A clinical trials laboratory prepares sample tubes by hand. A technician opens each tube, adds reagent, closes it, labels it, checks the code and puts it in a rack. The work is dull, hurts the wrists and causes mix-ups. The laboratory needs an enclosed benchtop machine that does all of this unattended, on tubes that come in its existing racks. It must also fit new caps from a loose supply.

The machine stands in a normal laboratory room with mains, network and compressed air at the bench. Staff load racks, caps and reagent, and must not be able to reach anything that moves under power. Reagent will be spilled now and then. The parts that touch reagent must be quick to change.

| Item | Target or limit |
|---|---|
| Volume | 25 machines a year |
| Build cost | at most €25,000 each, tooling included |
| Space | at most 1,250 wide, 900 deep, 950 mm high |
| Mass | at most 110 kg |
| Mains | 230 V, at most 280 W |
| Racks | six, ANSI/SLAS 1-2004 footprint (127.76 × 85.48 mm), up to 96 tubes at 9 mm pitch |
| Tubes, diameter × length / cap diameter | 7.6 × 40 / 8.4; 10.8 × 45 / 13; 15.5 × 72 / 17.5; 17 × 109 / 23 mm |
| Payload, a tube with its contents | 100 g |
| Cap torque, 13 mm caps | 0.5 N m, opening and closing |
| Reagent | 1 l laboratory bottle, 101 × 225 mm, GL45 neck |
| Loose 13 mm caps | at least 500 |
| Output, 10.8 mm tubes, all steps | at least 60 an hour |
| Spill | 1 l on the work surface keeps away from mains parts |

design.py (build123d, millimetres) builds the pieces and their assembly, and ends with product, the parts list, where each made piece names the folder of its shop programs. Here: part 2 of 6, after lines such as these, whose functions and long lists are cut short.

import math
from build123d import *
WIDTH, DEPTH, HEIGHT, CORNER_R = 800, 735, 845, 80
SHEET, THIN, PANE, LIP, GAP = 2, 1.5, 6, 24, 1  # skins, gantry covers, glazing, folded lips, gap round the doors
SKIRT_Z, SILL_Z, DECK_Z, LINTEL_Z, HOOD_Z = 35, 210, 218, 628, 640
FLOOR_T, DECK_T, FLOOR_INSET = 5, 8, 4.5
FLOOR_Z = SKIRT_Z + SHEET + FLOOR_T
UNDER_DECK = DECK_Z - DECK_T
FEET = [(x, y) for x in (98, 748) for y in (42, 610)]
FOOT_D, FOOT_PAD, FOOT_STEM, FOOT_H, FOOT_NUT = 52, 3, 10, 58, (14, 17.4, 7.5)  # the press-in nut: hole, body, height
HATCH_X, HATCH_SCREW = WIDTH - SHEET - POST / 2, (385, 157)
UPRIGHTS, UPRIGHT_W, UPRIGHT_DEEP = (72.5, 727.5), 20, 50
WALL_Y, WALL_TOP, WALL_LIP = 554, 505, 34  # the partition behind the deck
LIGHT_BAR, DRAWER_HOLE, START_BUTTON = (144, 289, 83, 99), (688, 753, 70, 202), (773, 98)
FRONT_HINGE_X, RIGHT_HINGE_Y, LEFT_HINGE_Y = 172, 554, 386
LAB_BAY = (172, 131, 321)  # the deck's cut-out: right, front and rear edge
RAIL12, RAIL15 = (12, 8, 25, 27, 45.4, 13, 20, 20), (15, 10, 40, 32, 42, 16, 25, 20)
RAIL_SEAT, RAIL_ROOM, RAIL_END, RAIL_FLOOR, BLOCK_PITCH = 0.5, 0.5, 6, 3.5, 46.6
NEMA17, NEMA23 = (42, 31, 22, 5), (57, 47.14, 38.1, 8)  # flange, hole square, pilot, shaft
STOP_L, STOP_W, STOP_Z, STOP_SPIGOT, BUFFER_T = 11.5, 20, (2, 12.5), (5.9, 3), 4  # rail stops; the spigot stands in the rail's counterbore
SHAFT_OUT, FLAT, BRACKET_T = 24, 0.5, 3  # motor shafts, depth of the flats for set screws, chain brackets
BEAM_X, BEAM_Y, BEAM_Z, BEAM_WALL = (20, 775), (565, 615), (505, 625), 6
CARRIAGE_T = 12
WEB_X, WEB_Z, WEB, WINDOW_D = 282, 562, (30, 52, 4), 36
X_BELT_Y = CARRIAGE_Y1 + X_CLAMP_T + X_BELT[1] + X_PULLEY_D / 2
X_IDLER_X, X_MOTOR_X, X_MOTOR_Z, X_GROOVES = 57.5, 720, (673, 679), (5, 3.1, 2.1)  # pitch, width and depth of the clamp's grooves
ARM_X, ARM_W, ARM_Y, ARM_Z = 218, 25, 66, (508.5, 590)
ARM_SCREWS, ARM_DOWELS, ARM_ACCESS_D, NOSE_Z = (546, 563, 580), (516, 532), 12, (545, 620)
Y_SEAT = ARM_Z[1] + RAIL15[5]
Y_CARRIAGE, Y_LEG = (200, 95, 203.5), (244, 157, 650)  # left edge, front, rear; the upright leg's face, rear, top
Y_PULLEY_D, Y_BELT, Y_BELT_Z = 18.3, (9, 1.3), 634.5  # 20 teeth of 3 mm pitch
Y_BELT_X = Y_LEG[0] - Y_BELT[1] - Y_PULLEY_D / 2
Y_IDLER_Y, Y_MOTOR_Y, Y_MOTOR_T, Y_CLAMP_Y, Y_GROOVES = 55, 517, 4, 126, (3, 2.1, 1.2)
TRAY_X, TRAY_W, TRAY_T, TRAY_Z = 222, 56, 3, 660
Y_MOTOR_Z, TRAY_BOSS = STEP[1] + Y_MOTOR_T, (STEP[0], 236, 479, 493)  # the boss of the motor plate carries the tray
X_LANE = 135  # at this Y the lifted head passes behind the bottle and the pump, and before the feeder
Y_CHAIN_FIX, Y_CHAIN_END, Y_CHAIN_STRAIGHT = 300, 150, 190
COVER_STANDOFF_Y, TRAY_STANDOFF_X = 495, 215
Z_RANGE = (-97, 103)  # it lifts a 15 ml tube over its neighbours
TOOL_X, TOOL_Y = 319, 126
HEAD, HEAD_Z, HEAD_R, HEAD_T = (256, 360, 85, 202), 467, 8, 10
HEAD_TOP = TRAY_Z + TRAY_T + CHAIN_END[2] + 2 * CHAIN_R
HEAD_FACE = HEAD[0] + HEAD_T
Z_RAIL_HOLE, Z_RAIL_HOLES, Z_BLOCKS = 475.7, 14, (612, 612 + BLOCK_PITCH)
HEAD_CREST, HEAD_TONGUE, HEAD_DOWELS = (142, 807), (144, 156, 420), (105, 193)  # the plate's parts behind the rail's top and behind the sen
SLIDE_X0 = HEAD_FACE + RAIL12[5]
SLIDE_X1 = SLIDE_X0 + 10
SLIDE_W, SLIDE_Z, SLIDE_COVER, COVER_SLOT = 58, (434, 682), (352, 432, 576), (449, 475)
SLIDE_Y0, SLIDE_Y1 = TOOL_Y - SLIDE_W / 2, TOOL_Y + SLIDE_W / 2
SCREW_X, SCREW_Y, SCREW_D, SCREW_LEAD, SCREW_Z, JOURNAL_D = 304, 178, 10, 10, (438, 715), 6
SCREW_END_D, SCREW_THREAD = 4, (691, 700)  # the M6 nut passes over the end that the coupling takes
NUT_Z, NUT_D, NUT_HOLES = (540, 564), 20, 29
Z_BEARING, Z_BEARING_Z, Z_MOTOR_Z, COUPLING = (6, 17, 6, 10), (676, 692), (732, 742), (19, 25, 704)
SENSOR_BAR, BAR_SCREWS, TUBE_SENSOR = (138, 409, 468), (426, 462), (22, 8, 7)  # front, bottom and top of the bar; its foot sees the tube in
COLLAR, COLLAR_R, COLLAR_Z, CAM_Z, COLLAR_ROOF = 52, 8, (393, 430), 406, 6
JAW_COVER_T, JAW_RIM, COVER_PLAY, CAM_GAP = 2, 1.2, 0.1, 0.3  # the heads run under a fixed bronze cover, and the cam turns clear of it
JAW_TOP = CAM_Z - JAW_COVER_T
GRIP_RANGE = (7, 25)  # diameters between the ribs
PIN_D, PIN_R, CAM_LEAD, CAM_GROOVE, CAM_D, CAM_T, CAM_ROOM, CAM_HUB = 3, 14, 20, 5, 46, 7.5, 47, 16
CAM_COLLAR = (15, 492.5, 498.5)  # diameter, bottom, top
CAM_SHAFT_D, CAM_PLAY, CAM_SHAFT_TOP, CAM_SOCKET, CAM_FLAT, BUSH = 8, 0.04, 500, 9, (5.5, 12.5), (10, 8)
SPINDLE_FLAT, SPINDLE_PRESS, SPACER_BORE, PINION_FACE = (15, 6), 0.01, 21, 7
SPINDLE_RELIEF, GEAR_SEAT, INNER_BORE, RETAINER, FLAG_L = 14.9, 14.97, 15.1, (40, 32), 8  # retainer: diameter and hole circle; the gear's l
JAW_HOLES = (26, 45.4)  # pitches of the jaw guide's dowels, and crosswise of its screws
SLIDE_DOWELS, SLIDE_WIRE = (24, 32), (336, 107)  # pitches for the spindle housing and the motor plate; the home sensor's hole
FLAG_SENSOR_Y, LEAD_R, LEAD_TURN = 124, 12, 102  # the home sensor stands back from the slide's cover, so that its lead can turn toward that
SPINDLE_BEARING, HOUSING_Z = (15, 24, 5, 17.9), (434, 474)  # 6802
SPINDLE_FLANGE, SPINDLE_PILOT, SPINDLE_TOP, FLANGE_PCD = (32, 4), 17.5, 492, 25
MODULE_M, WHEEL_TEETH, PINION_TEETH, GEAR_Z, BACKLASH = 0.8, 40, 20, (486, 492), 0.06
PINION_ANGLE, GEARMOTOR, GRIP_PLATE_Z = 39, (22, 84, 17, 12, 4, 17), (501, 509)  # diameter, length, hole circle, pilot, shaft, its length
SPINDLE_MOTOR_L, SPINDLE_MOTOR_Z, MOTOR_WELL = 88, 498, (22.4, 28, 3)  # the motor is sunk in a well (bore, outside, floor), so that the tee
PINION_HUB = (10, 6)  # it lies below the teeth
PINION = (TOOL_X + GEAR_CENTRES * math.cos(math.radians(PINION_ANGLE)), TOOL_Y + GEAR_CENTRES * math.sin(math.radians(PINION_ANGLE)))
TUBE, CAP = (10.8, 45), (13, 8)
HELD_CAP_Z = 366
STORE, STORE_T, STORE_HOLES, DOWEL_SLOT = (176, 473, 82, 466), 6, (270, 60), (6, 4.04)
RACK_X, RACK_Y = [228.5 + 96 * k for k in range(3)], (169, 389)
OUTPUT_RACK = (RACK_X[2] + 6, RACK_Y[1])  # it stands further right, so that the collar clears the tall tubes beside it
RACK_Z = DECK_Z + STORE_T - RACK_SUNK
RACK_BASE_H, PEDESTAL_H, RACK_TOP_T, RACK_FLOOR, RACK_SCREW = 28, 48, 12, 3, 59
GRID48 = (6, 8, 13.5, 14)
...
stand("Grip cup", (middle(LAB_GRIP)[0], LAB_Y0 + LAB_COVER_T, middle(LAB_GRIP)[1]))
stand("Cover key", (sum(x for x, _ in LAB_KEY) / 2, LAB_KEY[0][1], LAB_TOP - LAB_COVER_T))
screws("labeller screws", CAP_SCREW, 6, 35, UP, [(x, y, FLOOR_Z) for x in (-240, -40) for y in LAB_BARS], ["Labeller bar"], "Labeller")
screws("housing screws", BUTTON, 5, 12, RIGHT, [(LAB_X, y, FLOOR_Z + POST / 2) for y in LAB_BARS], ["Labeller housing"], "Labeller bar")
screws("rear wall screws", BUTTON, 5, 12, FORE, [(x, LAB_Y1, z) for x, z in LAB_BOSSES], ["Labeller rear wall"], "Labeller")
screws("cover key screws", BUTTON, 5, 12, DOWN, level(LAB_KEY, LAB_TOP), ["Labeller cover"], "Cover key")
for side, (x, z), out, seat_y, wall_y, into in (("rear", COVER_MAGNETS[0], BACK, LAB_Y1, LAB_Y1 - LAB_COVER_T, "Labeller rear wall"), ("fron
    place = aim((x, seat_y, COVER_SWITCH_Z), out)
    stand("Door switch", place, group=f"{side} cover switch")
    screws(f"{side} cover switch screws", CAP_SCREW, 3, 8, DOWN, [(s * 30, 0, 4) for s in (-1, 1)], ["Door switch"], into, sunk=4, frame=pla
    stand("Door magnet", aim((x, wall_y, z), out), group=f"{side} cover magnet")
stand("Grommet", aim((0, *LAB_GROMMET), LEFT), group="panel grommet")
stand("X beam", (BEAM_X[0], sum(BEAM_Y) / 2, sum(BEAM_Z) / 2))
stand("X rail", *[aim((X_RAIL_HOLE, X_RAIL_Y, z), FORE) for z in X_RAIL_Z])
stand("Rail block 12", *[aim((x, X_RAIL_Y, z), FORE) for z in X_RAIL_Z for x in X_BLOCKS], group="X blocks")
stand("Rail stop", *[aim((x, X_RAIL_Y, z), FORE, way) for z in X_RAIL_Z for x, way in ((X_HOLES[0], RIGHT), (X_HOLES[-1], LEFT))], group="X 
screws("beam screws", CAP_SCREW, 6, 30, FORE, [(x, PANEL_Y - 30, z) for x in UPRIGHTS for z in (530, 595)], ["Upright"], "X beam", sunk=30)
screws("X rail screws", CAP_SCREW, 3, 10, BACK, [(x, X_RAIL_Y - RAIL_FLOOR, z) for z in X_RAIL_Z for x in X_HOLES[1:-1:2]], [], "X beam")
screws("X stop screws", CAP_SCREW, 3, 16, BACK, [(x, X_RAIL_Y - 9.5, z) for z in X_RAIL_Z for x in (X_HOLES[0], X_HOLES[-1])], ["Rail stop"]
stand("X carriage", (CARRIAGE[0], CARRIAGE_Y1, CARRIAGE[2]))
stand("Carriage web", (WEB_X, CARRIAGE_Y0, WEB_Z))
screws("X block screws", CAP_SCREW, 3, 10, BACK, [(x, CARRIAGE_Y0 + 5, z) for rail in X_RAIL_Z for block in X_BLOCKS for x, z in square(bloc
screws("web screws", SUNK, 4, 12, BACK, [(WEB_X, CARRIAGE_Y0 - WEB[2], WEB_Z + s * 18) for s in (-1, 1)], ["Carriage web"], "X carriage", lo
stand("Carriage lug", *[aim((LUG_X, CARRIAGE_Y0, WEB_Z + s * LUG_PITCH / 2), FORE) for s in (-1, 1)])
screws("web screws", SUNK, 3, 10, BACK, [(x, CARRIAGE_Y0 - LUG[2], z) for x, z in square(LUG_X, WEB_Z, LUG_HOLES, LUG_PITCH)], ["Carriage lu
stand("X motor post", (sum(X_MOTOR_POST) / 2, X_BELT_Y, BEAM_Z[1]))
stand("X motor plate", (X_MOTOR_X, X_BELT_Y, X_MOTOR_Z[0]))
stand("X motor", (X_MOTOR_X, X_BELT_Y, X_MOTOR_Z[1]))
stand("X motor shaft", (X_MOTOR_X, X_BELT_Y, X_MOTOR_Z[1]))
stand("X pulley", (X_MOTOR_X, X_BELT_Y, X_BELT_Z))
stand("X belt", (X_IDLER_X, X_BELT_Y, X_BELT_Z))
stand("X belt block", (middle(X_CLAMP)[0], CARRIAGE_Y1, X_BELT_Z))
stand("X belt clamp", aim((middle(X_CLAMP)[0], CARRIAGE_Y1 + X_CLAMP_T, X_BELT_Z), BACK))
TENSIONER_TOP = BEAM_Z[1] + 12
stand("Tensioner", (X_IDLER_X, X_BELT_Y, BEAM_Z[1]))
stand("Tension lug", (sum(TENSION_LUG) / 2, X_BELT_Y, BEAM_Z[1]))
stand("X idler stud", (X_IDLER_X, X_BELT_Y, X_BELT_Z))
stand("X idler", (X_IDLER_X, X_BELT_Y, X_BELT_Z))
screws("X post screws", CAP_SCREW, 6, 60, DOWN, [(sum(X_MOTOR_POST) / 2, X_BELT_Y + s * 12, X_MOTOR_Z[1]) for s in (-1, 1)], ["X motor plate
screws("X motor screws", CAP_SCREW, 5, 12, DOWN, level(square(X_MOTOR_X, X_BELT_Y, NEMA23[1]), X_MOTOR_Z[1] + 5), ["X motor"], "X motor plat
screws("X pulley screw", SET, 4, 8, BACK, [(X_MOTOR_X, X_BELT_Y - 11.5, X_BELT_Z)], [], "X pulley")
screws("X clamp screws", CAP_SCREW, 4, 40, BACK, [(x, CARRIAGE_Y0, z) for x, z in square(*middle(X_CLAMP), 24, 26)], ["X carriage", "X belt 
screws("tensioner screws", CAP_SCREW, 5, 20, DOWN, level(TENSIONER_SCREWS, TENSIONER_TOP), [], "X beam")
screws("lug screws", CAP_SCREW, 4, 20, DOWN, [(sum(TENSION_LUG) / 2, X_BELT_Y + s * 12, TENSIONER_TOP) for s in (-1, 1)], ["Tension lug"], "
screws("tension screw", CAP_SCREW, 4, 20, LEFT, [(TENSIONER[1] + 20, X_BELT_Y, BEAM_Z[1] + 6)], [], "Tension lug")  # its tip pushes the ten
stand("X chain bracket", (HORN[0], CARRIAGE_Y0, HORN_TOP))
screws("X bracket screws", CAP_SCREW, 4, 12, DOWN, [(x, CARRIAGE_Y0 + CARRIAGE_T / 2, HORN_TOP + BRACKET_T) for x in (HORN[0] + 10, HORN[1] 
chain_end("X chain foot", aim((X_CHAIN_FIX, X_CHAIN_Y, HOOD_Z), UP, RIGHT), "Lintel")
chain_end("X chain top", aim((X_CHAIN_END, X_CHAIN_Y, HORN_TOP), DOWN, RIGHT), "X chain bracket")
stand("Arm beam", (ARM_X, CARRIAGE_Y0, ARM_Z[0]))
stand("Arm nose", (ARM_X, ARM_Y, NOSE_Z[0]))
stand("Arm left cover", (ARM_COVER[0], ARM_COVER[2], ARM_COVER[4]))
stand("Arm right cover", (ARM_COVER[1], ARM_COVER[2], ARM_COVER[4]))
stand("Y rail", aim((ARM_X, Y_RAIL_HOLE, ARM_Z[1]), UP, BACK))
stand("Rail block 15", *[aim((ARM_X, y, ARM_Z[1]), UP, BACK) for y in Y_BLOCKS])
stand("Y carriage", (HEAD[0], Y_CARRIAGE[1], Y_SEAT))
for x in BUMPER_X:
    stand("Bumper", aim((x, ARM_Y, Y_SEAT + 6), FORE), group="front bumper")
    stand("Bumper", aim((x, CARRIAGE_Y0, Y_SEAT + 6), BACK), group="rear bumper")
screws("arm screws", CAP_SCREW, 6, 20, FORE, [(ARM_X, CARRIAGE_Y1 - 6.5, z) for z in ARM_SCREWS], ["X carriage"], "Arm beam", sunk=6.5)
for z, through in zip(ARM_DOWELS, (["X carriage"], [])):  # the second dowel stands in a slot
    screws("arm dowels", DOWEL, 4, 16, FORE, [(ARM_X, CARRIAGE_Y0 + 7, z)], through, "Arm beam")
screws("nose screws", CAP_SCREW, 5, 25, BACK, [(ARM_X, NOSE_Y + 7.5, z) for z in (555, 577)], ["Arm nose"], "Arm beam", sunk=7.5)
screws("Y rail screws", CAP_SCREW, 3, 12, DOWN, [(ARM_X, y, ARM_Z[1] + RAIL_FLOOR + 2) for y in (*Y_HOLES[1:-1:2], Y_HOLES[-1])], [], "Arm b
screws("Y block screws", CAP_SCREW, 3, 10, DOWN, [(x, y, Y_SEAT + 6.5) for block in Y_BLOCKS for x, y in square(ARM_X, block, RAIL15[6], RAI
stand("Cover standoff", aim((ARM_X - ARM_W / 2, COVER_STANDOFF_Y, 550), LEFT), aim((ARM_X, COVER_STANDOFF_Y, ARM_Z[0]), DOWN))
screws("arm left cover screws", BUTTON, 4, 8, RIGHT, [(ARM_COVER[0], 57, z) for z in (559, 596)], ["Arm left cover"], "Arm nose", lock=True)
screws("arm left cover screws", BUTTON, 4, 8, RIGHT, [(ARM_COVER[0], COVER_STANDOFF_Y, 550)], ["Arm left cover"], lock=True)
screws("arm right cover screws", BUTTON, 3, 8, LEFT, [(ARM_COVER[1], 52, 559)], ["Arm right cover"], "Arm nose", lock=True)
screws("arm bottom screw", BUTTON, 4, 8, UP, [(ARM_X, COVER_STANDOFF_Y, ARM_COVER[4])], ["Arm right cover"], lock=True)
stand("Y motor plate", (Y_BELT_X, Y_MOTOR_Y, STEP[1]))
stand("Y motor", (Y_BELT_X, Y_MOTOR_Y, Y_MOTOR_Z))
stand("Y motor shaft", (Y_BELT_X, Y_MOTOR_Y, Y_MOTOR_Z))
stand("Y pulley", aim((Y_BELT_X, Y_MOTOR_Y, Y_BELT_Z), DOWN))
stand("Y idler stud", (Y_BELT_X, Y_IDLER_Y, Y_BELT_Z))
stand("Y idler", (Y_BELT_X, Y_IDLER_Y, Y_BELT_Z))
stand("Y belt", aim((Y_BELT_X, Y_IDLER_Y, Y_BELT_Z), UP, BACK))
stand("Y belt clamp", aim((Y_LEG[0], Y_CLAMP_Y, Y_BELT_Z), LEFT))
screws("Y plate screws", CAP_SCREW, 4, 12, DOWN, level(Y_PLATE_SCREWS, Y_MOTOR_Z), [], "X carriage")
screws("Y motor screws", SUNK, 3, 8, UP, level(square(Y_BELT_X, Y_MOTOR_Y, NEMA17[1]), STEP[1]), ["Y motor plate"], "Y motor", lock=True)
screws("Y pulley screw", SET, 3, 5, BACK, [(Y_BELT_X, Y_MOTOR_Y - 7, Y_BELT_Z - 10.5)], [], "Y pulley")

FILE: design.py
screws("Y clamp screws", CAP_SCREW, 3, 12, RIGHT, [(Y_LEG[0] - 5, y, z) for y, z in square(Y_CLAMP_Y, Y_BELT_Z, 18, 19)], ["Y belt clamp"], "Y carriage")
stand("Chain tray", (TRAY_X, Y_IDLER_Y, TRAY_Z))
stand("Tray standoff", (TRAY_STANDOFF_X, Y_IDLER_Y, NOSE_Z[1]))
screws("tray screws", BUTTON, 4, 8, DOWN, [(TRAY_STANDOFF_X, Y_IDLER_Y, TRAY_Z + TRAY_T)], ["Chain tray"], lock=True)
TRAY_SCREWS = grid(*middle(TRAY_BOSS), 2, 1, 14, 0)
screws("tray screws", BUTTON, 4, 8, DOWN, level(TRAY_SCREWS, TRAY_Z + TRAY_T), [], "Y motor plate", lock=True)
stand("Y chain bracket", (HEAD_FACE, Y_CHAIN_END, HEAD_TOP))
screws("Y bracket screws", CAP_SCREW, 4, 12, DOWN, [(HEAD[0] + HEAD_T / 2, Y_CHAIN_END + y, HEAD_TOP + BRACKET_T) for y in (3, 17)], ["Y chain bracket"], "Head plate")
chain_end("Y chain foot", aim((TRAY_X, Y_CHAIN_FIX, TRAY_Z + TRAY_T), UP, FORE), "Chain tray")
chain_end("Y chain top", aim((TRAY_X, Y_CHAIN_END, HEAD_TOP), DOWN, FORE), "Y chain bracket")

# ---- Z axis
Z_HOLES = [Z_RAIL_HOLE + k * RAIL12[2] for k in range(Z_RAIL_HOLES)]
stand("Head plate", (HEAD[0], TOOL_Y, HEAD_Z))
stand("Head cover", (HEAD[0], HEAD[2], HEAD_Z))
stand("Z rail", aim((HEAD_FACE, TOOL_Y, Z_RAIL_HOLE), RIGHT, UP))
stand("Rail block 12", *[aim((HEAD_FACE, TOOL_Y, z), RIGHT, UP) for z in Z_BLOCKS], group="Z blocks")
stand("Rail stop", *[aim((HEAD_FACE, TOOL_Y, z), RIGHT, way) for z, way in ((Z_HOLES[0], UP), (Z_HOLES[-1], DOWN))], group="Z stops")
screws("head screws", CAP_SCREW, 5, 20, RIGHT, [(Y_LEG[0], y, z) for y, z in square(Y_CLAMP_Y, Y_BELT_Z - 0.5, 48, 20)], ["Y carriage"], "Head plate")
HEAD_DOWEL_Z = Y_SEAT + CARRIAGE_T / 2
for y, through in zip(HEAD_DOWELS, (["Head plate"], [])):  # the second dowel stands in a slot
    screws("head dowels", DOWEL, 4, 16, LEFT, [(HEAD[0] + 8, y, HEAD_DOWEL_Z)], through, "Y carriage")
stand("Rail buffer", *[place * Pos(STOP_L, 0, 0) for place in AT["Rail stop"][:4]], group="X buffers")
stand("Rail buffer", *[place * Pos(STOP_L, 0, 0) for place in AT["Rail stop"][4:]], group="Z buffers")
BAR_FOOT = (HEAD[0] + HEAD_T / 2, (SENSOR_BAR[0] + HEAD_TONGUE[0]) / 2, SENSOR_BAR[1])
stand("Sensor bar", BAR_FOOT)
stand("Tube sensor", aim(BAR_FOOT, DOWN, (TOOL_X - BAR_FOOT[0], TOOL_Y - BAR_FOOT[1], 0)))
screws("bar screws", CAP_SCREW, 3, 10, BACK, [(BAR_FOOT[0], SENSOR_BAR[0] + 3, z) for z in BAR_SCREWS], ["Sensor bar"], "Head plate", sunk=3)
screws("tube sensor screw", CAP_SCREW, 3, 10, DOWN, [(0, 0, TUBE_SENSOR[2] - 3)], ["Tube sensor"], "Sensor bar", sunk=3, frame=AT["Tube sensor"][0])
screws("Z rail screws", CAP_SCREW, 3, 10, LEFT, [(HEAD_FACE + RAIL_FLOOR, TOOL_Y, z) for z in Z_HOLES[1:-1:2]], [], "Head plate")
screws("Z stop screws", CAP_SCREW, 3, 16, LEFT, [(HEAD_FACE + 9.5, TOOL_Y, z) for z in (Z_HOLES[0], Z_HOLES[-1])], ["Rail stop"], "Head plate", sunk=3)
for way, y, low in ((BACK, HEAD[2], 598), (FORE, HEAD[3], 575)):
    screws("head cover screws", BUTTON, 3, 8, way, [(HEAD[0] + HEAD_T / 2, y, z) for z in (low, 705)], ["Head cover"], "Head plate", lock=True)
stand("Z slide", (SLIDE_X0, TOOL_Y, SLIDE_Z[0]))
stand("Slide cover", (TOOL_X, TOOL_Y, SLIDE_COVER[1]))
screws("Z block screws", CAP_SCREW, 3, 10, LEFT, [(SLIDE_X1 - 3, y, z) for block in Z_BLOCKS for y, z in square(TOOL_Y, block, RAIL12[6], RAIL12[7])], ["Z slide"], "Rail block 12", sunk=3)
for name, z in (("Nut block", NUT_Z[0]), ("Ball nut", NUT_Z[1]), ("Ball screw", SCREW_Z[0]), ("Screw bearing block", Z_BEARING_Z[0]), ("Bearing retainer", Z_BEARING_Z[1]), ("Screw nut, thread lock", Z_BEARING_Z[1]),
                ("Coupling", COUPLING[2]), ("Z motor plate", Z_MOTOR_Z[0]), ("Z motor", Z_MOTOR_Z[1]), ("Z motor shaft", Z_MOTOR_Z[1])):
    stand(name, (SCREW_X, SCREW_Y, z))
for name in ("Screw bearing outer", "Screw bearing inner"):
    stand(name, *[(SCREW_X, SCREW_Y, Z_BEARING_Z[1] - k * Z_BEARING[2]) for k in (2, 1)])
screws("nut block screws", CAP_SCREW, 4, 20, FORE, [(SLIDE_X0 + 5.5, SLIDE_Y1 + 12, z) for z in (NUT_Z[0] + 6, NUT_Z[1] - 6)], ["Nut block"], "Z slide", sunk=32)
screws("ball nut screws", CAP_SCREW, 4, 30, UP, [(SCREW_X, SCREW_Y + s * NUT_HOLES / 2, NUT_Z[0]) for s in (-1, 1)], ["Nut block"], "Ball nut")
screws("bearing block screws", CAP_SCREW, 5, 16, RIGHT, [(HEAD[0] + 5.5, SCREW_Y + s * 10, sum(Z_BEARING_Z) / 2) for s in (-1, 1)], ["Head plate"], "Screw bearing block", sunk=5.5)
screws("retainer screws", BUTTON, 3, 8, DOWN, level(square(SCREW_X, SCREW_Y, 22), Z_BEARING_Z[1] + 2), ["Bearing retainer"], "Screw bearing block", lock=True)
screws("Z plate screws", CAP_SCREW, 5, 16, RIGHT, [(HEAD[0] + 5.5, SCREW_Y + s * 10, sum(Z_MOTOR_Z) / 2) for s in (-1, 1)], ["Head plate"], "Z motor plate", sunk=5.5)
screws("coupling screws", SET, 3, 6, BACK, [(SCREW_X, SCREW_Y - d / 2 - 5.5, COUPLING[2] + z) for d, z in ((SCREW_END_D, 4), (NEMA17[3], COUPLING[1] - 4))], [], "Coupling")
screws("Z motor screws", CAP_SCREW, 3, 10, UP, level(square(SCREW_X, SCREW_Y, NEMA17[1]), Z_MOTOR_Z[0] + 4), ["Z motor plate"], "Z motor", sunk=4)

# ---- Gripper
TOOL = Pos(TOOL_X, TOOL_Y, 0)
FLANGE_Z = COLLAR_Z[1] - COLLAR_ROOF - SPINDLE_FLANGE[1]
BEARING_Z = (HOUSING_Z[0] + 3, HOUSING_Z[1] - SPINDLE_BEARING[2])
JAW_ANGLES = [45 + 90 * k for k in range(4)]
PIN_RANGE = [PIN_R + (d - CAP[0]) / 2 for d in GRIP_RANGE]
GRIP_TURN = [(PIN_R - r) * 360 / CAM_LEAD for r in PIN_RANGE[::-1]]
for name, z in (("Spindle housing", HOUSING_Z[0]), ("Spindle", FLANGE_Z), ("Bearing spacer", BEARING_Z[0] + SPINDLE_BEARING[2]), ("Inner spacer", BEARING_Z[0] + SPINDLE_BEARING[2]),
                ("Spindle retainer", HOUSING_Z[1]), ("Collar", CAM_Z), ("Jaw guide", COLLAR_Z[0]), ("Jaw cover", JAW_TOP), ("Cam disc", CAM_Z + CAM_GAP),
                ("Cam shaft", CAM_Z + 0.6), ("Cam collar", CAM_COLLAR[1]), ("Spindle gear", HOUSING_Z[1]), ("Gripper motor plate", GRIP_PLATE_Z[0]), ("Grip motor", GRIP_PLATE_Z[1]), ("Grip motor shaft", GRIP_PLATE_Z[1])):
    stand(name, (TOOL_X, TOOL_Y, z))
for name in ("Spindle bearing outer", "Spindle bearing inner"):
    stand(name, *[(TOOL_X, TOOL_Y, z) for z in BEARING_Z])
stand("Cam bush", (TOOL_X, TOOL_Y, FLANGE_Z), (TOOL_X, TOOL_Y, SPINDLE_TOP - BUSH[1]))
stand("Finger", *[TOOL * Pos(0, 0, JAW_TOP) * Rot(0, 0, a) for a in JAW_ANGLES])
PINION_PLACE = Pos(*PINION, 0) * Rot(0, 0, (PINION_ANGLE * (WHEEL_TEETH + PINION_TEETH) + 180) % 360 / PINION_TEETH)
PINION_TOP = (sum(GEAR_Z) + PINION_FACE) / 2
stand("Spindle pinion", PINION_PLACE * aim((0, 0, PINION_TOP), DOWN))
stand("Spindle motor", (*PINION, SPINDLE_MOTOR_Z))
stand("Spindle motor shaft", PINION_PLACE * Pos(0, 0, SPINDLE_MOTOR_Z))
stand("Slide grommet", (*SLIDE_WIRE, GRIP_PLATE_Z[1]))
screws("finger pins", DOWEL, PIN_D, 12, DOWN, level(circle(TOOL_X, TOOL_Y, 2 * PIN_R, 4, JAW_ANGLES[0]), CAM_Z + 4.8), [], "Finger")
screws("spindle housing screws", CAP_SCREW, 4, 16, RIGHT, [(SLIDE_X0 + 4.5, y, z) for y, z in square(TOOL_Y, sum(HOUSING_Z) / 2 - 2, 30, 24)], ["Z slide"], "Spindle housing", sunk=4.5)
screws("bearing screws", BUTTON, 3, 8, DOWN, level(circle(TOOL_X, TOOL_Y, RETAINER[1], 3, 0), HOUSING_Z[1] + SHEET), ["Spindle retainer"], "Spindle housing", lock=True)
HOUSING_DOWELS = grid(TOOL_Y, sum(HOUSING_Z) / 2 - 2, 1, 2, 0, SLIDE_DOWELS[0])
PLATE_DOWELS = grid(TOOL_Y, sum(GRIP_PLATE_Z) / 2, 2, 1, SLIDE_DOWELS[1], 0)
for name, spots in (("Spindle housing", HOUSING_DOWELS), ("Gripper motor plate", PLATE_DOWELS)):
    for spot, through in zip(spots, (["Z slide"], [])):  # each second dowel stands in a slot
        screws(f"{name} dowels", DOWEL, 4, 12, RIGHT, [(SLIDE_X1 - 6, *spot)], through, name)
screws("collar dowels", DOWEL, 3, 12, UP, level(square(TOOL_X, TOOL_Y, *JAW_HOLES)[::3], JAW_TOP - 5), ["Jaw guide"], "Collar")
screws("collar screws", BUTTON, 3, 10, UP, level(circle(TOOL_X, TOOL_Y, FLANGE_PCD, 3, 90), FLANGE_Z), ["Spindle"], "Collar", lock=True)
screws("jaw guide screws", BUTTON, 3, 20, UP, level(square(TOOL_X, TOOL_Y, *JAW_HOLES[::-1]), COLLAR_Z[0]), ["Jaw guide"], "Collar", lock=True)
screws("cam screw", SET, 3, 4, BACK, [(TOOL_X, TOOL_Y - 7.5, CAM_Z + 10.7)], [], "Cam disc")
screws("cam shaft screw", SET, 3, 6, BACK, [(TOOL_X, TOOL_Y - CAM_COLLAR[0] / 2, sum(CAM_COLLAR[1:]) / 2)], ["Cam shaft"], "Cam collar")
FLAG_Z = HOUSING_Z[1] + 7.5
screws("gear screw", CAP_SCREW, 3, FLAG_L, BACK, [(TOOL_X, TOOL_Y + FLAT - SPINDLE_BEARING[0] / 2 - FLAG_L, FLAG_Z)], [], "Spindle gear")
screws("pinion screw", SET, 3, 3, BACK, [(0, FLAT - GEARMOTOR[4] / 2 - 3, PINION_TOP - PINION_FACE - PINION_HUB[1] / 2)], [], "Spindle pinion", frame=PINION_PLACE)
screws("gripper plate screws", CAP_SCREW, 4, 16, RIGHT, [(SLIDE_X0 + 4.5, TOOL_Y + s * 7, sum(GRIP_PLATE_Z) / 2) for s in (-1, 1)], ["Z slide"], "Gripper motor plate", sunk=4.5)
for name, spot, length, z, turn in (("Grip motor", (TOOL_X, TOOL_Y), 12, GRIP_PLATE_Z[0], 60), ("Spindle motor", PINION, 6, SPINDLE_MOTOR_Z - MOTOR_WELL[2], 0)):
    screws("gearmotor screws", CAP_SCREW, 2, length, UP, level(circle(*spot, GEARMOTOR[2], 3, PINION_ANGLE + turn), z), ["Gripper motor plate"], name)
for way, y in ((BACK, SLIDE_Y0), (FORE, SLIDE_Y1)):
    screws("slide cover screws", BUTTON, 3, 6, way, [(SLIDE_X1 + 5, y, 460)], ["Slide cover"], "Spindle housing", lock=True)
    screws("slide cover screws", BUTTON, 3, 6, way, [(SLIDE_X1 + 5, y, sum(GRIP_PLATE_Z) / 2)], ["Slide cover"], "Gripper motor plate", lock=True)
stand("Held cap", (TOOL_X, TOOL_Y, HELD_CAP_Z - CAP[1]))
stand("Held tube", (TOOL_X, TOOL_Y, HELD_CAP_Z - 3 - TUBE[1]))

# ---- Home sensors: each lies on its z = 0 and senses at its top, 1 to 2 mm from the passing carriage or flag
# Z homes first, upward; then Y, into the lane; then X, along the lane; then the spindle, and the jaws against the end of their grooves.
Y_HOME, Z_HOME = Y_LEG[1] + X_LANE, (103, SLIDE_Z[1] + Z_RANGE[1] + 3)
for group, place, into, pad, length in (("X sensor", aim((44, BEAM_Y[0], WEB_Z), FORE, UP), "X beam", SENSOR_PAD, 16), ("Y sensor", aim((Y_LEG[0] - 3, Y_HOME, TRAY_Z), DOWN, BACK), "Chain tray", 0, 10),
                                        ("Z sensor", aim((HEAD_FACE, *Z_HOME), RIGHT, FORE), "Head plate", SENSOR_PAD, 16), ("spindle sensor", aim((SLIDE_X1, FLAG_SENSOR_Y, FLAG_Z), RIGHT, DOWN), "Z slide", SENSOR_PAD, 16)):
    if pad:
        stand("Sensor pad", place, group=f"{group} pad")
    stand("Sensor", place * Pos(0, 0, pad), group=group)
    screws(f"{group} screws", CAP_SCREW, 3, length, DOWN, [(0, -6, pad + SENSOR[2] - 2)], ["Sensor", "Sensor pad"], into, sunk=2, frame=place)
BRACKET_CORNER = Pos(READER_BEND[0], WALL_Y, READER_BEND[1])
READER = BRACKET_CORNER * Rot(0, 0, READER_TURN) * aim((-READER_OUT, -SHEET, 0), FORE)
stand("Reader bracket", BRACKET_CORNER)
stand("Code reader", READER)
screws("reader screws", BUTTON, 4, 8, DOWN, [(16, s * 8, 3) for s in (-1, 1)], ["Code reader"], "Reader bracket", clinch=3 + SHEET, frame=READER)
screws("reader bracket screws", BUTTON, 4, 8, BACK, [(READER_BRACKET[0] - 8, -SHEET, s * 9) for s in (-1, 1)], ["Reader bracket"], "Partition", clinch=2 * SHEET, frame=BRACKET_CORNER)
stand("Grommet", aim((WALL_GROMMET[0], WALL_Y, WALL_GROMMET[1]), FORE), group="wall grommet")

stand("Deck grommet", *level(CABLE_HOLES, DECK_Z))

# ---- Rack store
stand("Rack store", (STORE[0], STORE[2], DECK_Z))
screws("store screws", SUNK, 4, 12, DOWN, level(square(RACK_X[1], sum(RACK_Y) / 2, *STORE_HOLES), DECK_Z + STORE_T), ["Rack store"], "Deck")
STORE_DOWELS = grid(RACK_X[1], sum(RACK_Y) / 2, 2, 1, STORE_HOLES[0], 0)
for spot, through in zip(STORE_DOWELS, (["Rack store"], [])):  # the second dowel stands in a slot
    screws("store dowels", DOWEL, 4, 12, DOWN, [(*spot, DECK_Z + STORE_T - 0.5)], through, "Deck")
for base, plate, spot, high in (("Rack base", "Rack top", (RACK_X[0], RACK_Y[0]), RACK_BASE_H), ("Black rack base", "Black rack top", (RACK_X[1], RACK_Y[0]), RACK_BASE_H), ("Rack pedestal", "Rack top", OUTPUT_RACK, PEDESTAL_H)):
    stand(base, (*spot, RACK_Z))
    stand(plate, (*spot, RACK_Z + high), group=f"{base} top")
    screws(f"{base} screws", SUNK, 3, 20, DOWN, [(spot[0], spot[1] + s * RACK_SCREW, RACK_Z + high + RACK_TOP_T) for s in (-1, 1)], [plate], base)
for name, x in (("Blue cap tube", RACK_X[0]), ("Violet cap tube", RACK_X[1])):
    stand(name, *level(grid(x, RACK_Y[0], *GRID48), RACK_Z + RACK_FLOOR))
BLOCK_RACKS = {"96": (RACK96, (RACK_X[2], RACK_Y[0])), "24": (RACK24, (RACK_X[0], RACK_Y[1])), "12": (RACK12, (RACK_X[1], RACK_Y[1]))}
for count, ((holes, high, deep, tube, cap), spot) in BLOCK_RACKS.items():
    stand(f"Rack {count}", (*spot, RACK_Z))
    stand(f"Tube for rack {count}", *level(grid(*spot, *holes), RACK_Z + high - deep))
    if count != "96":
        stand(f"Cap for rack {count}", *level(grid(*spot, *holes), RACK_Z + high - deep + tube[1] + 3 - cap[1]))

# ---- Tube clamp and dosing slide
POST_X, PAD_Z = sum(CLAMP_POST) / 2, CLAMP_AXIS_Z - PAD[2] / 2
stand("Clamp post", (POST_X, CLAMP_Y, DECK_Z))
stand("Clamp body", (CLAMP_X, CLAMP_Y, CLAMP_Z[0]))
stand("Clamp lid", (CLAMP_X, CLAMP_Y, CLAMP_Z[1]))
stand("Clamp jaw", (CLAMP_JAW[0], CLAMP_Y, CLAMP_AXIS_Z))
stand("Clamp pad", aim((CLAMP_JAW[0], CLAMP_Y, PAD_Z), UP, LEFT), group="moving pad")
stand("Clamp pad", (CLAMP_POCKET[0], CLAMP_Y, PAD_Z), group="fixed pad")
stand("Clamp actuator", aim((CLAMP_POST[1], CLAMP_Y, CLAMP_AXIS_Z), LEFT))
stand("Clamp rod", aim((CLAMP_JAW[1], CLAMP_Y, CLAMP_AXIS_Z), LEFT))
stand("Dosing actuator", aim((CLAMP_POST[1], DOSING_Y, DOSING_Z), LEFT))
stand("Dosing rod", aim((HOLDER[1], DOSING_Y, DOSING_Z), LEFT))
stand("Cannula holder", (HOLDER[0], DOSING_Y, DOSING_Z))
stand("Cannula", (CANNULA_X, CLAMP_Y, CANNULA_TIP))
stand("Drip tray", (*middle(DRIP_TRAY), DECK_Z))
screws("clamp screws", CAP_SCREW, 5, 20, UP, level(grid(POST_X, CLAMP_Y, 1, 2, 0, 18), UNDER_DECK), ["Deck"], "Clamp post")
screws("clamp dowels", DOWEL, 4, 16, UP, level(grid(POST_X, CLAMP_Y, 1, 2, 0, CLAMP_BOLTS), UNDER_DECK + 0.5), ["Deck"], "Clamp post")
screws("body screws", CAP_SCREW, 4, 16, LEFT, [(CLAMP_POST[1] - 5, CLAMP_Y + s * CLAMP_BOLTS / 2, CLAMP_Z[1] - 5.5) for s in (-1, 1)], ["Clamp post"], "Clamp body", sunk=5)
screws("body dowels", DOWEL, 3, 10, LEFT, [(CLAMP_POST[0] + 5, CLAMP_Y + s * CLAMP_BOLTS / 2, CLAMP_Z[0] + 4) for s in (-1, 1)], ["Clamp post"], "Clamp body")
screws("lid screws", BUTTON, 3, 12, DOWN, [(x, CLAMP_Y + s * CLAMP_BOLTS / 2, CLAMP_Z[1] + LID_T) for x in LID_SCREWS for s in (-1, 1)], ["Clamp lid"], "Clamp body")
screws("actuator screws", CAP_SCREW, 3, 12, RIGHT, [(CLAMP_POST[0] + 4, y, z) for y, z in square(CLAMP_Y, CLAMP_AXIS_Z, NEMA17[1])], ["Clamp post"], "Clamp actuator", sunk=4)
screws("dosing screws", CAP_SCREW, 2.5, 12, RIGHT, [(CLAMP_POST[0] + 2.5, y, z) for y, z in square(DOSING_Y, DOSING_Z, NEMA11[1])], ["Clamp post"], "Dosing actuator", sunk=2.5)
screws("cannula screw", SET, 3, 4, DOWN, [(CANNULA_X, DOSING_Y + sum(HOLDER_ARM) / 2, DOSING_Z + CANNULA_D / 2 + 4)], [], "Cannula holder")
screws("guide pin", DOWEL, *GUIDE_PIN, LEFT, [(HOLDER[1] - HOLDER_BOSS + GUIDE_PIN[1], DOSING_Y + GUIDE_OFFSET, DOSING_Z)], [], "Cannula holder")
stand("Rod nut, thread lock", aim((HOLDER[1] - HOLDER_WEB, DOSING_Y, DOSING_Z), LEFT))

# ---- Pump and bottle
PUMP_FACE = PUMP_Z[1] - PUMP_ROOF
for name, z in (("Pump stand", DECK_Z), ("Pump riser", PUMP_SEAM), ("Pump block", PUMP_Z[0]), ("Pump head", PUMP_Z[1]), ("Pump rotor", PUMP_Z[1])):
    stand(name, (*PUMP, z))
for name in ("Pump motor", "Pump motor shaft"):
    stand(name, aim((*PUMP, PUMP_FACE), DOWN, LEFT))
screws("pump bolts", CAP_SCREW, 5, 100, DOWN, level(square(*PUMP, PUMP_BOLTS), PUMP_Z[1] - 36), ["Pump block"], "Deck", sunk=36)
screws("pump motor screws", CAP_SCREW, 5, 12, UP, level(square(*PUMP, NEMA23[1]), PUMP_FACE - 5), ["Pump motor"], "Pump block")
screws("pump head screws", CAP_SCREW, 4, 50, DOWN, [(PUMP[0] + s * 28, PUMP[1], PUMP_Z[1] + 42) for s in (-1, 1)], ["Pump head"], "Pump block", sunk=14)
FLOW_HOSE = (PUMP[0] - HOSE_PORTS[0] / 2, PUMP[1] + PUMP_SIZE / 2 + 9)
stand("Flow sensor", aim((FLOW_HOSE[0] + 3, PUMP[1] + PUMP_SIZE / 2, FLOW_Z), BACK))
screws("flow sensor screws", CAP_SCREW, 3, 16, DOWN, [(5, s * 12, FLOW_SENSOR[2] - 4) for s in (-1, 1)], ["Flow sensor"], "Pump block", sunk=4, frame=AT["Flow sensor"][0])
BOTTLE_TOP = BOTTLE_Z + BOTTLE_H
for name, z in (("Bottle well", BOTTLE_Z - WELL_FLOOR), ("Bottle", BOTTLE_Z), ("Bottle cap", BOTTLE_TOP - 4), ("Suction lance", BOTTLE_Z + 8), ("Hose hoop", BOTTLE_TOP - 4)):
    stand(name, (*BOTTLE, z))
stand("Drain nipple", aim((*DRAIN, BOTTLE_Z - WELL_FLOOR), DOWN))
screws("well screws", SUNK, 4, 20, DOWN, level(circle(*BOTTLE, WELL_PCD, 3, 30), DECK_Z), ["Deck"], "Bottle well")
stand("Hoop sleeve", (BOTTLE[0] - HOOP[1] / 2, BOTTLE[1] + HOOP_Y, SLEEVE[1]))
stand("Cap funnel", (*middle(FUNNEL_HOLE), DECK_Z))
screws("funnel screws", SUNK, 4, 12, DOWN, [(FUNNEL_RIM[0] + 22, y, DECK_Z + FUNNEL_RIM[4]) for y in (70, 118)], ["Cap funnel"], "Deck")
DRAWER_X = middle(DRAWER_HOLE)[0]
stand("Drawer guide", (DRAWER_X, 60, FLOOR_Z))
stand("Drawer", (DRAWER_X, 0, DRAWER_HOLE[2] + 1))
stand("Drawer front", (DRAWER_X, 0, DRAWER_FRONT[2]))
screws("guide screws", SUNK, 4, 16, UP, [(DRAWER_X, y, FLOOR_Z - FLOOR_T) for y in (90, 230)], ["Floor plate"], "Drawer guide")
screws("drawer screws", BUTTON, 3, 6, FORE, [(DRAWER_X + s * 20, 3, z) for s in (-1, 1) for z in (100, 190)], ["Drawer"], "Drawer front")
DRAWER_SWITCH_PLACE = aim((DRAWER_X, *DRAWER_SWITCH), FORE)
stand("Door switch", DRAWER_SWITCH_PLACE, group="drawer switch")
screws("drawer switch screws", CAP_SCREW, 3, 10, DOWN, [(s * 30, 0, 4) for s in (-1, 1)], ["Door switch"], "Drawer guide", sunk=4, frame=DRAWER_SWITCH_PLACE)
stand("Door magnet", aim((DRAWER_X, DRAWER_L, DRAWER_SWITCH[1]), FORE), group="drawer magnet")

# ---- Cap feeder
FEEDER = Pos(*FEEDER_AT) * Rot(-FEEDER_LEAN, 0, 0)
INSIDE, OUTSIDE, EDGE_U = FEEDER_INSIDE / 2, FEEDER_INSIDE / 2 + SIDE_T, -SIDE_W / 2
BELT_U = -ROLLER_D / 2 - CLEAT_BELT[1]
JET_MOUTH = (OUTSIDE, EDGE_U + 0.5, EXIT_V + 6)


def lean(u, v):
    """A point of the feeder as y and z of the machine."""
    return tuple((FEEDER * Pos(0, u, v)).position)[1:]


for name in ("Feeder left side", "Feeder right side", "Feeder bed", "Feeder belt", "Cap stripper", "Air nozzle", "Cap guide", "Lane cover", "Cap chute"):
    stand(name, FEEDER)
stand("Feeder roller", *[FEEDER * aim((-INSIDE, 0, v), RIGHT) for v in (0, FEEDER_CENTRES)])
for name in ("Feeder bearing outer", "Feeder bearing inner"):
    stand(name, *[FEEDER * aim((s * INSIDE, 0, v), (s, 0, 0)) for v in (0, FEEDER_CENTRES) for s in (-1, 1)])
for name in ("Feeder motor", "Feeder motor shaft"):
    stand(name, FEEDER * aim((-OUTSIDE, 0, 0), LEFT, FORE))
stand("Hopper cheek", *[(FEEDER_AT[0] + x, HOPPER_Y, HOPPER_Z[0]) for x in (OUTSIDE, -OUTSIDE - CHEEK_T)])
stand("Hopper scoop", (FEEDER_AT[0], HOPPER_Y, HOPPER_Z[1]))
stand("Cap bin", (*middle(BIN), DECK_Z))
CLEAT_V = [8 + k * CLEAT[2] for k in range(CLEATS)]
stand("Loose cap", *[FEEDER * aim((x + 8, BELT_U, CLEAT_V[k] + CLEAT[1] + CAP[0] / 2), BACK) * Pos(0, 0, -CAP[1]) for x, k in BELT_CAPS])
SCOOP_END = lean(EDGE_U - 1.5, -12)
SCOOP_LIP = Pos(FEEDER_AT[0], *SCOOP_END) * Rot(-SCOOP_SLOPE, 0, 0)
stand("Cap heap", SCOOP_LIP * Pos(0, 0, SCOOP_T))
stand("Air fitting", FEEDER * aim(JET_MOUTH, RIGHT))
for name, s in (("Feeder left side", -1), ("Feeder right side", 1)):
    screws(f"{name} bed screws", SUNK, 4, 16, (-s, 0, 0), [(s * OUTSIDE, -6, v) for v in (94, 158, 217)], [name], "Feeder bed", frame=FEEDER)
    screws("feeder screws", CAP_SCREW, 4, 20, UP, [(FEEDER_AT[0] + s * (INSIDE + SIDE_T / 2), FEEDER_AT[1] + y, UNDER_DECK) for y in (-22, 17)], ["Deck"], name)
    screws("hopper screws", BUTTON, 4, 10, (-s, 0, 0), [(s * (OUTSIDE + CHEEK_T), -21, v) for v in (45, 110)], ["Hopper cheek"], name, frame=FEEDER)
screws("stripper screws", CAP_SCREW, 3, 12, BACK, [(INSIDE + SIDE_T / 2, EDGE_U - 5, v) for v in (254, 270)], ["Cap stripper"], "Feeder right side", sunk=3, frame=FEEDER)
screws("lane cover screws", BUTTON, 3, 16, BACK, [(-INSIDE - SIDE_T / 2, EDGE_U - GUIDE_T, v) for v in (178, 240)], ["Lane cover"], "Feeder left side", frame=FEEDER)
screws("nozzle screws", CAP_SCREW, 3, 12, BACK, [(INSIDE + SIDE_T / 2, EDGE_U - 5, EXIT_V + v) for v in (-10, 15)], ["Air nozzle"], "Feeder right side", sunk=3, frame=FEEDER)
screws("cap guide screws", CAP_SCREW, 3, 12, BACK, [(-INSIDE - SIDE_T / 2, EDGE_U - 5, v) for v in (130, 164)], ["Cap guide"], "Feeder left side", sunk=3, frame=FEEDER)
screws("chute screws", CAP_SCREW, 4, 12, RIGHT, [(-OUTSIDE - 5, 6, v) for v in (195, 250)], ["Cap chute"], "Feeder left side", frame=FEEDER)
screws("feeder motor screws", SUNK, 3, 12, LEFT, [(-INSIDE, u, v) for u, v in circle(0, 0, 31, 2, 90)], ["Feeder left side"], "Feeder motor", frame=FEEDER, lock=True)
screws("roller screw", SET, 4, 12, BACK, [(0, -14.5, 8)], [], "Feeder roller", sunk=6, frame=AT["Feeder roller"][0])
NEST_X, NEST_Z = FEEDER_AT[0] + CHUTE_X, lean(BELT_U - CHUTE_DEEP + CHUTE_R, CHUTE_V)[1] - CHUTE_R
NEST_SENSOR = aim((NEST_X, NEST_Y - 7, NEST_Z - 10), DOWN, LEFT)
stand("Cap sensor", NEST_SENSOR)
screws("nest sensor screws", CAP_SCREW, 3, 12, DOWN, [(0, -6, SENSOR[2] - 2)], ["Cap sensor"], sunk=2, frame=NEST_SENSOR)
stand("Threaded insert", NEST_SENSOR * Pos(0, -6, 0))

# ---- Electrics
PANEL_FACE = PANEL_Y + PANEL_T
stand("Electrical plate", (PANEL[0], PANEL_Y, PANEL[2]))
screws("electrical plate screws", CAP_SCREW, 5, 12, FORE, [(x, PANEL_FACE, z) for x in UPRIGHTS for z in (PANEL[2] + 20, PANEL[3] - 20)], ["Electrical plate"], "Upright")
UNITS = {
    "Power supply": (SUPPLY, [Pos(590, 490, FLOOR_Z)]),
    "Computer": (COMPUTER, [Pos(300, 490, FLOOR_Z)]),
    "Network switch": (NETWORK, [Pos(300, 330, FLOOR_Z)]),
    "Air valve": (VALVE, [Pos(640, 350, FLOOR_Z)]),
    "Stepper drive": (STEPPER_DRIVE, [aim((120 + 79 * k, PANEL_FACE, 420), BACK) for k in range(6)]),
    "Servo drive": (SERVO_DRIVE, [aim((590 + 75 * k, PANEL_FACE, 420), BACK) for k in range(2)]),
    "Safety relay": (RELAY, [aim((590, PANEL_FACE, 292), BACK)]),
    "Contactor": (CONTACTOR, [*[aim((640 + 50 * k, PANEL_FACE, 292), BACK) for k in range(2)], Pos(610, 650, FLOOR_Z)]),
    "Circuit breaker": (BREAKER, [Pos(520, 650, FLOOR_Z)]),
}
for name, (size, places) in UNITS.items():
    for place in places:
        low = place.position.Z == FLOOR_Z
        stand(name, place, group="base units" if low else "plate units")
        screws("base unit screws" if low else "plate unit screws", CAP_SCREW, *((4, 8) if low and size != CONTACTOR else (3, 6)), DOWN, [(0, s * (size[1] + UNIT_EAR) / 2, EAR_T) for s in (-1, 1)], [name], "Floor plate" if low else "Electrical plate", frame=place)
stand("Earth lug", *[Pos(x, y, FLOOR_Z) * Rot(0, 0, heading) for x, y, heading in EARTH.values()], group="floor lugs")
screws("earth screws", BUTTON, 4, 6, DOWN, [(x, y, FLOOR_Z + 1) for x, y, _ in EARTH.values()], [], "Floor plate")
TERMINALS = {name: ((k - 3) * TERMINAL_PITCH, s * TERMINAL_Y) for s, names in ((1, BOARD_INPUTS), (-1, BOARD_OUTPUTS)) for k, name in enumerate(names)}
BOARD_HOLES = square(0, 0, BOARD[0] - 2 * BOARD_HOLE, BOARD[1] - 2 * BOARD_HOLE)
BOARD_PLACE = aim((BOARD_AT[0], PANEL_Y + BOARD_STANDOFF, BOARD_AT[1]), BACK, LEFT)
stand("Control board", BOARD_PLACE)
stand("Board standoff", *[BOARD_PLACE * Pos(x, y, -BOARD_STANDOFF) for x, y in BOARD_HOLES])
screws("board screws", BUTTON, 3, 6, DOWN, level(BOARD_HOLES, BOARD[2]), [], frame=BOARD_PLACE)

# ---- Threads for studs, standoffs and knobs: piece, mouth, way in, size, length of the shank
for into, mouth, way, d, length in (
    ("Tensioner", (X_IDLER_X, X_BELT_Y, TENSIONER_TOP), DOWN, 6, 11), ("Arm nose", (Y_BELT_X, Y_IDLER_Y, NOSE_Z[1]), DOWN, 5, 10), ("Arm nose", (TRAY_STANDOFF_X, Y_IDLER_Y, NOSE_Z[1]), DOWN, 4, 8),
    ("Arm beam", (ARM_X - ARM_W / 2, COVER_STANDOFF_Y, 550), RIGHT, 4, 8), ("Arm beam", (ARM_X, COVER_STANDOFF_Y, ARM_Z[0]), UP, 4, 8),
    ("Base post", (WIDTH - SHEET, *HATCH_SCREW), LEFT, 5, 10), ("Air nozzle", AT["Air fitting"][0].position, LEFT, 3, 3),
    ("Clamp jaw", AT["Clamp rod"][0].position, LEFT, CLAMP_ACTUATOR[3], 2 * CLAMP_ACTUATOR[3]), ("Bottle well", AT["Drain nipple"][0].position, UP, *DRAIN_THREAD),
    *[(into, place.position, DOWN, 4, 5) for into, place in zip(["Ribbon spool"] * 2 + ["Labeller"] * 2, AT["Labeller knob"])],
):
    SERIES.append(dict(kind=None, d=d, length=length, axis=aim(mouth, way), through=[], into=into, sunk=0, clinch=None, piece=None))

# ======================================================================== Features

CUT = Mode.SUBTRACT
BASE = (Align.CENTER, Align.CENTER, Align.MIN)
LEAD_IN = 0.4


def rect(x0, x1, y0, y1, r=0, mode=Mode.ADD):
    with Locations(middle((x0, x1, y0, y1))):
        RectangleRounded(x1 - x0, y1 - y0, r, mode=mode) if r else Rectangle(x1 - x0, y1 - y0, mode=mode)


def discs(points, d, mode=Mode.ADD):
    with Locations(*points):
        Circle(d / 2, mode=mode)


def outline(points, mode=Mode.ADD):
    """A closed outline through corners (x, y) or (x, y, radius)."""
    spots, ends = [Vector(p[0], p[1]) for p in points], []
    for k, (point, spot) in enumerate(zip(points, spots)):
        if len(point) < 3 or not point[2]:
            ends.append([spot])
            continue
        back, on = (spots[k - 1] - spot).normalized(), (spots[(k + 1) % len(spots)] - spot).normalized()
        half = math.acos(back.dot(on)) / 2
        leg = point[2] / math.tan(half)
        ends.append([spot + back * leg, spot + (back + on).normalized() * (point[2] / math.sin(half) - point[2]), spot + on * leg])
    edges = []
    for k, end in enumerate(ends):
        if (end[0] - ends[k - 1][-1]).length > 1e-6:
            edges.append(Edge.make_line(ends[k - 1][-1], end[0]))
        if len(end) == 3:
            edges.append(Edge.make_three_point_arc(*end))
    add(Face(Wire(edges)), mode=mode)


def folded(path, t, mode=Mode.ADD):
    """A strip of thickness t on the left of a path; corners are (x, y, radius of the path)."""
    spots = [Vector(p[0], p[1]) for p in path]
    normals = [Vector(0, 0, 1).cross(b - a).normalized() for a, b in zip(spots, spots[1:])]
    inner = []
    for k, (point, spot) in enumerate(zip(path, spots)):
        a, b = normals[max(k - 1, 0)], normals[min(k, len(normals) - 1)]
        moved = spot + (a + b) * (t / (1 + a.dot(b)))
        inner.append((moved.X, moved.Y, point[2] - math.copysign(t, a.cross(b).Z) if len(point) > 2 else 0))
    outline([*path, *inner[::-1]], mode)


def spun(points, mode=Mode.ADD):
    """Revolves an outline of (radius, z) about the piece's axis."""
    with BuildSketch(Plane.XZ) as profile:
        outline(points)
    revolve(profile.sketch, Axis.Z, mode=mode)


def rod(d, z0, z1, points=((0, 0),), mode=Mode.ADD):
    with Locations(*level(points, z0)):
        Cylinder(d / 2, z1 - z0, align=BASE, mode=mode)


def block(x0, x1, y0, y1, z0, z1, mode=Mode.ADD):
    with Locations((x0, y0, z0)):
        Box(x1 - x0, y1 - y0, z1 - z0, align=(Align.MIN,) * 3, mode=mode)


def slab(w, l, z0, z1, r=0, mode=Mode.ADD):
    """A block about the piece's axis, with upright corners of radius r."""
    with BuildSketch(Plane.XY.offset(z0)) as plan:
        rect(-w / 2, w / 2, -l / 2, l / 2, r)
    extrude(plan.sketch, z1 - z0, mode=mode)


def hexagon(flats, z0, z1, mode=Mode.ADD):
    with BuildSketch(Plane.XY.offset(z0)) as plan:
        RegularPolygon(flats / 2, 6, major_radius=False)
    extrude(plan.sketch, z1 - z0, mode=mode)


def turned(profile):
    """A cutter for a round hole, from (radius, z) along its wall."""
    corners = [(0, profile[0][1]), *profile] + ([(0, profile[-1][1])] if profile[-1][0] else [])
    return Solid.revolve(Face(Wire.make_polygon([(r, 0, z) for r, z in corners])), 360, Axis.Z)


def seat(d, mouth, floor, at=(0, 0)):
    """A bore for a bearing or a pilot, with a lead-in at its mouth."""
    way = math.copysign(LEAD_IN, floor - mouth)
    add(Pos(*at) * turned([(d / 2 + LEAD_IN, mouth), (d / 2, mouth + way), (d / 2, floor)]), mode=CUT)


def teeth(count, z0, z1):
    """Involute teeth of 20 degrees, the first on +x."""
    pitch, angle = MODULE_M * count / 2, math.radians(20)
    base, root, tip = pitch * math.cos(angle), pitch - 1.25 * MODULE_M, pitch + MODULE_M
    involute = lambda r: math.tan(a := math.acos(min(base / r, 1))) - a
    half = lambda r: (math.pi * MODULE_M / 2 - BACKLASH) / (2 * pitch) + involute(pitch) - involute(r)
    polar = lambda r, a: Vector(r * math.cos(a), r * math.sin(a), z0)
    radii, edges = [root + (tip - root) * k / 4 for k in range(5)], []
    for turn in (2 * math.pi * k / count for k in range(count)):
        rise, fall = [polar(r, turn - half(r)) for r in radii], [polar(r, turn + half(r)) for r in radii[::-1]]
        edges += [Edge.make_spline(rise), Edge.make_three_point_arc(rise[-1], polar(tip, turn), fall[0]), Edge.make_spline(fall),
                  Edge.make_three_point_arc(fall[-1], polar(root, turn + math.pi / count), polar(root, turn + 2 * math.pi / count - half(root)))]
    extrude(Face(Wire(edges)), z1 - z0, UP)


def hole_for(piece, screw, walls):
    """What a screw asks of a piece whose walls lie at these distances from its seat."""
    kind, d, (near, far) = screw["kind"], screw["d"], walls[0]
    if piece != screw["into"]:
        hole = {"d": d - 0.2, "ream": d} if kind == DOWEL else {"d": CLEARANCE[d]}
        if kind == SUNK and near < 0.1:
            hole["countersink"] = 2.24 * d
        elif screw["sunk"] and near < 0:
            hole["counterbore"] = (COUNTERBORE[d], -near)
        return {**hole, "depth": walls[-1][1] - near, "through": True}
    if kind == STUD or screw["clinch"]:
        return {"d": CLINCH_HOLE if screw["clinch"] else d, "depth": far - near, "through": True}
    if kind == DOWEL:
        hole, useful, spare = {"d": d - 0.2, "ream": d}, screw["length"] + 0.5 - near, 1
    else:
        hole, useful, spare = {"d": TAP_DRILL[d], "tap": d}, screw["length"] + 1.5 * PITCH[d] + 0.2 - near, 2 * PITCH[d]
    if far - near < useful + spare + 0.3 * hole["d"] + 0.8:
        return {**hole, "depth": far - near, "through": True}
    return {**hole, "depth": useful + spare, "useful": useful, "through": False}


def hole_cutter(hole, over):
    """Threads stand at their major diameter; a blind hole ends in the drill's point."""
    r, core, depth = (hole.get("tap") or hole.get("ream") or hole["d"]) / 2, hole["d"] / 2, hole["depth"]
    if "countersink" in hole:
        wall = [(hole["countersink"] / 2 + over, -over), (r, hole["countersink"] / 2 - r)]
    elif "counterbore" in hole:
        wall = [(hole["counterbore"][0] / 2, -over), (hole["counterbore"][0] / 2, hole["counterbore"][1]), (r, hole["counterbore"][1])]
    else:
        wall = [(r, -over)]
    wall += [(r, depth + over)] if hole["through"] else [(r, hole["useful"]), (core, hole["useful"]), (core, depth), (0, depth + 0.6 * core)]
    return Plane(hole["at"], z_dir=hole["along"]).location * turned(wall)


def socket(d, depth, mouth, way):
    """A blind reamed hole for a motor's shaft."""
    add(hole_cutter({"at": mouth, "along": way, "d": d - 0.2, "ream": d, "depth": depth + 1, "useful": depth, "through": False}, 0.5), mode=CUT)


def screw_holes(piece, part):
    """Drills, sinks and taps the piece for every hole series that names it."""
    cutters, HOLES[piece] = {}, []
    for screw in (s for s in SERIES if piece == s["into"] or piece in s["through"]):
        for place in AT[piece]:
            axis = Plane(place.inverse() * screw["axis"])
            seat_at, way = axis.origin, axis.z_dir
            hits = sorted({round((point - seat_at).dot(way), 4) for point, _ in part.part.find_intersection_points(Axis(seat_at, way))})
            walls = [(a, b) for a, b in zip(hits[::2], hits[1::2]) if b > 0.1 and a < screw["length"] - 0.1]
            key = tuple(round(v, 2) + 0 for v in (*seat_at, *way))
            if walls and key not in cutters:
                HOLES[piece].append({"at": seat_at + way * walls[0][0], "along": way, **hole_for(piece, screw, walls)})
                cutters[key] = hole_cutter(HOLES[piece][-1], 1.5 if screw["kind"] == SET else 0.5)
    if cutters:
        add(list(cutters.values()), mode=CUT)


def thread(male, d, start, end, pitch=None):
    return {"male": male, "d": d, "pitch": pitch or PITCH[d], "from": [round(v, 3) for v in start], "to": [round(v, 3) for v in end]}


class Site:
    """The machine's planes as a piece sees them from its own origin, for features that are laid out in the machine."""

    def __init__(self, piece):
        self.piece, self.own = piece, AT[piece][0].inverse()

    def top(self, z):
        """Sketch in x and y; it extrudes upward."""
        return Plane(self.own * Plane.XY.offset(z).location)

    def front(self, y):
        """Sketch in x and z; it extrudes forward."""
        return Plane(self.own * Plane.XZ.offset(-y).location)

    def side(self, x):
        """Sketch in y and z; it extrudes to the right."""
        return Plane(self.own * Plane.YZ.offset(x).location)

    def block(self, *box, mode=Mode.ADD):
        with Locations(self.own):
            block(*box, mode=mode)

    def lip(self, corner, inward, upward, length, width=LIP, t=SHEET, relief=True):
        """Folds a lip inward from a wall's edge, centred on a point of the outer corner; upward runs along the wall."""
        plane = Plane(self.own * aim(corner, Vector(inward).cross(Vector(upward)), inward))
        with BuildSketch(plane) as notch:
            rect(-1, t + 1, -1, 2.5 * t)
        extrude(notch.sketch, length / 2 + t * relief, both=True, mode=CUT)
        with BuildSketch(plane) as fold:
            folded([(0, 3 * t), (0, 0, 2 * t), (width, 0)], t)
        extrude(fold.sketch, length / 2, both=True)

    def screw_holes(self, part):
        screw_holes(self.piece, part)


# ======================================================================== Frame

def make_floor_plate():
    at, edge = Site("Floor plate"), FLOOR_INSET
    with BuildPart() as part:
        with BuildSketch(at.top(FLOOR_Z - FLOOR_T)):
            outline([(edge, edge, CORNER_R - edge), (WIDTH - edge, edge, 2), (WIDTH - edge, DEPTH - edge, 2), (edge, DEPTH - edge, 2)])
            discs(FEET, FOOT_NUT[0], CUT)  # reamed for the feet's press-in nuts
            discs([DRAIN], DRAIN_HOSE + 2, CUT)
            with Locations(*grid(WIDTH / 2 + 40, 220, 12, 1, 20, 0)):  # air intake
                SlotOverall(90, 8, rotation=90, mode=CUT)
        extrude(amount=FLOOR_T)
        at.screw_holes(part)
    return part.part


def glazing_line(rear):
    """The edge of deck and lintel: the doors shut against it."""
    return [(PANE, PANE, CORNER_R - PANE), (WIDTH - PANE, PANE), (WIDTH - PANE, RIGHT_HINGE_Y + GAP), (WIDTH - SHEET, RIGHT_HINGE_Y + GAP), (WIDTH - SHEET, rear, 3),
            (SHEET, rear, 3), (SHEET, LEFT_HINGE_Y + GAP), (PANE, LEFT_HINGE_Y + GAP)]


def make_deck():
    at = Site("Deck")
    with BuildPart() as part:
        with BuildSketch(at.top(UNDER_DECK)):
            outline(glazing_line(BEAM_Y[1]))
            rect(-20, *LAB_BAY, 5, CUT)
            rect(*FUNNEL_HOLE, 4, CUT)
            discs([BOTTLE], BOTTLE_D + 1, CUT)
            discs(CABLE_HOLES, CABLE_HOLE_D, CUT)
        extrude(amount=DECK_T)
        at.screw_holes(part)
    return part.part
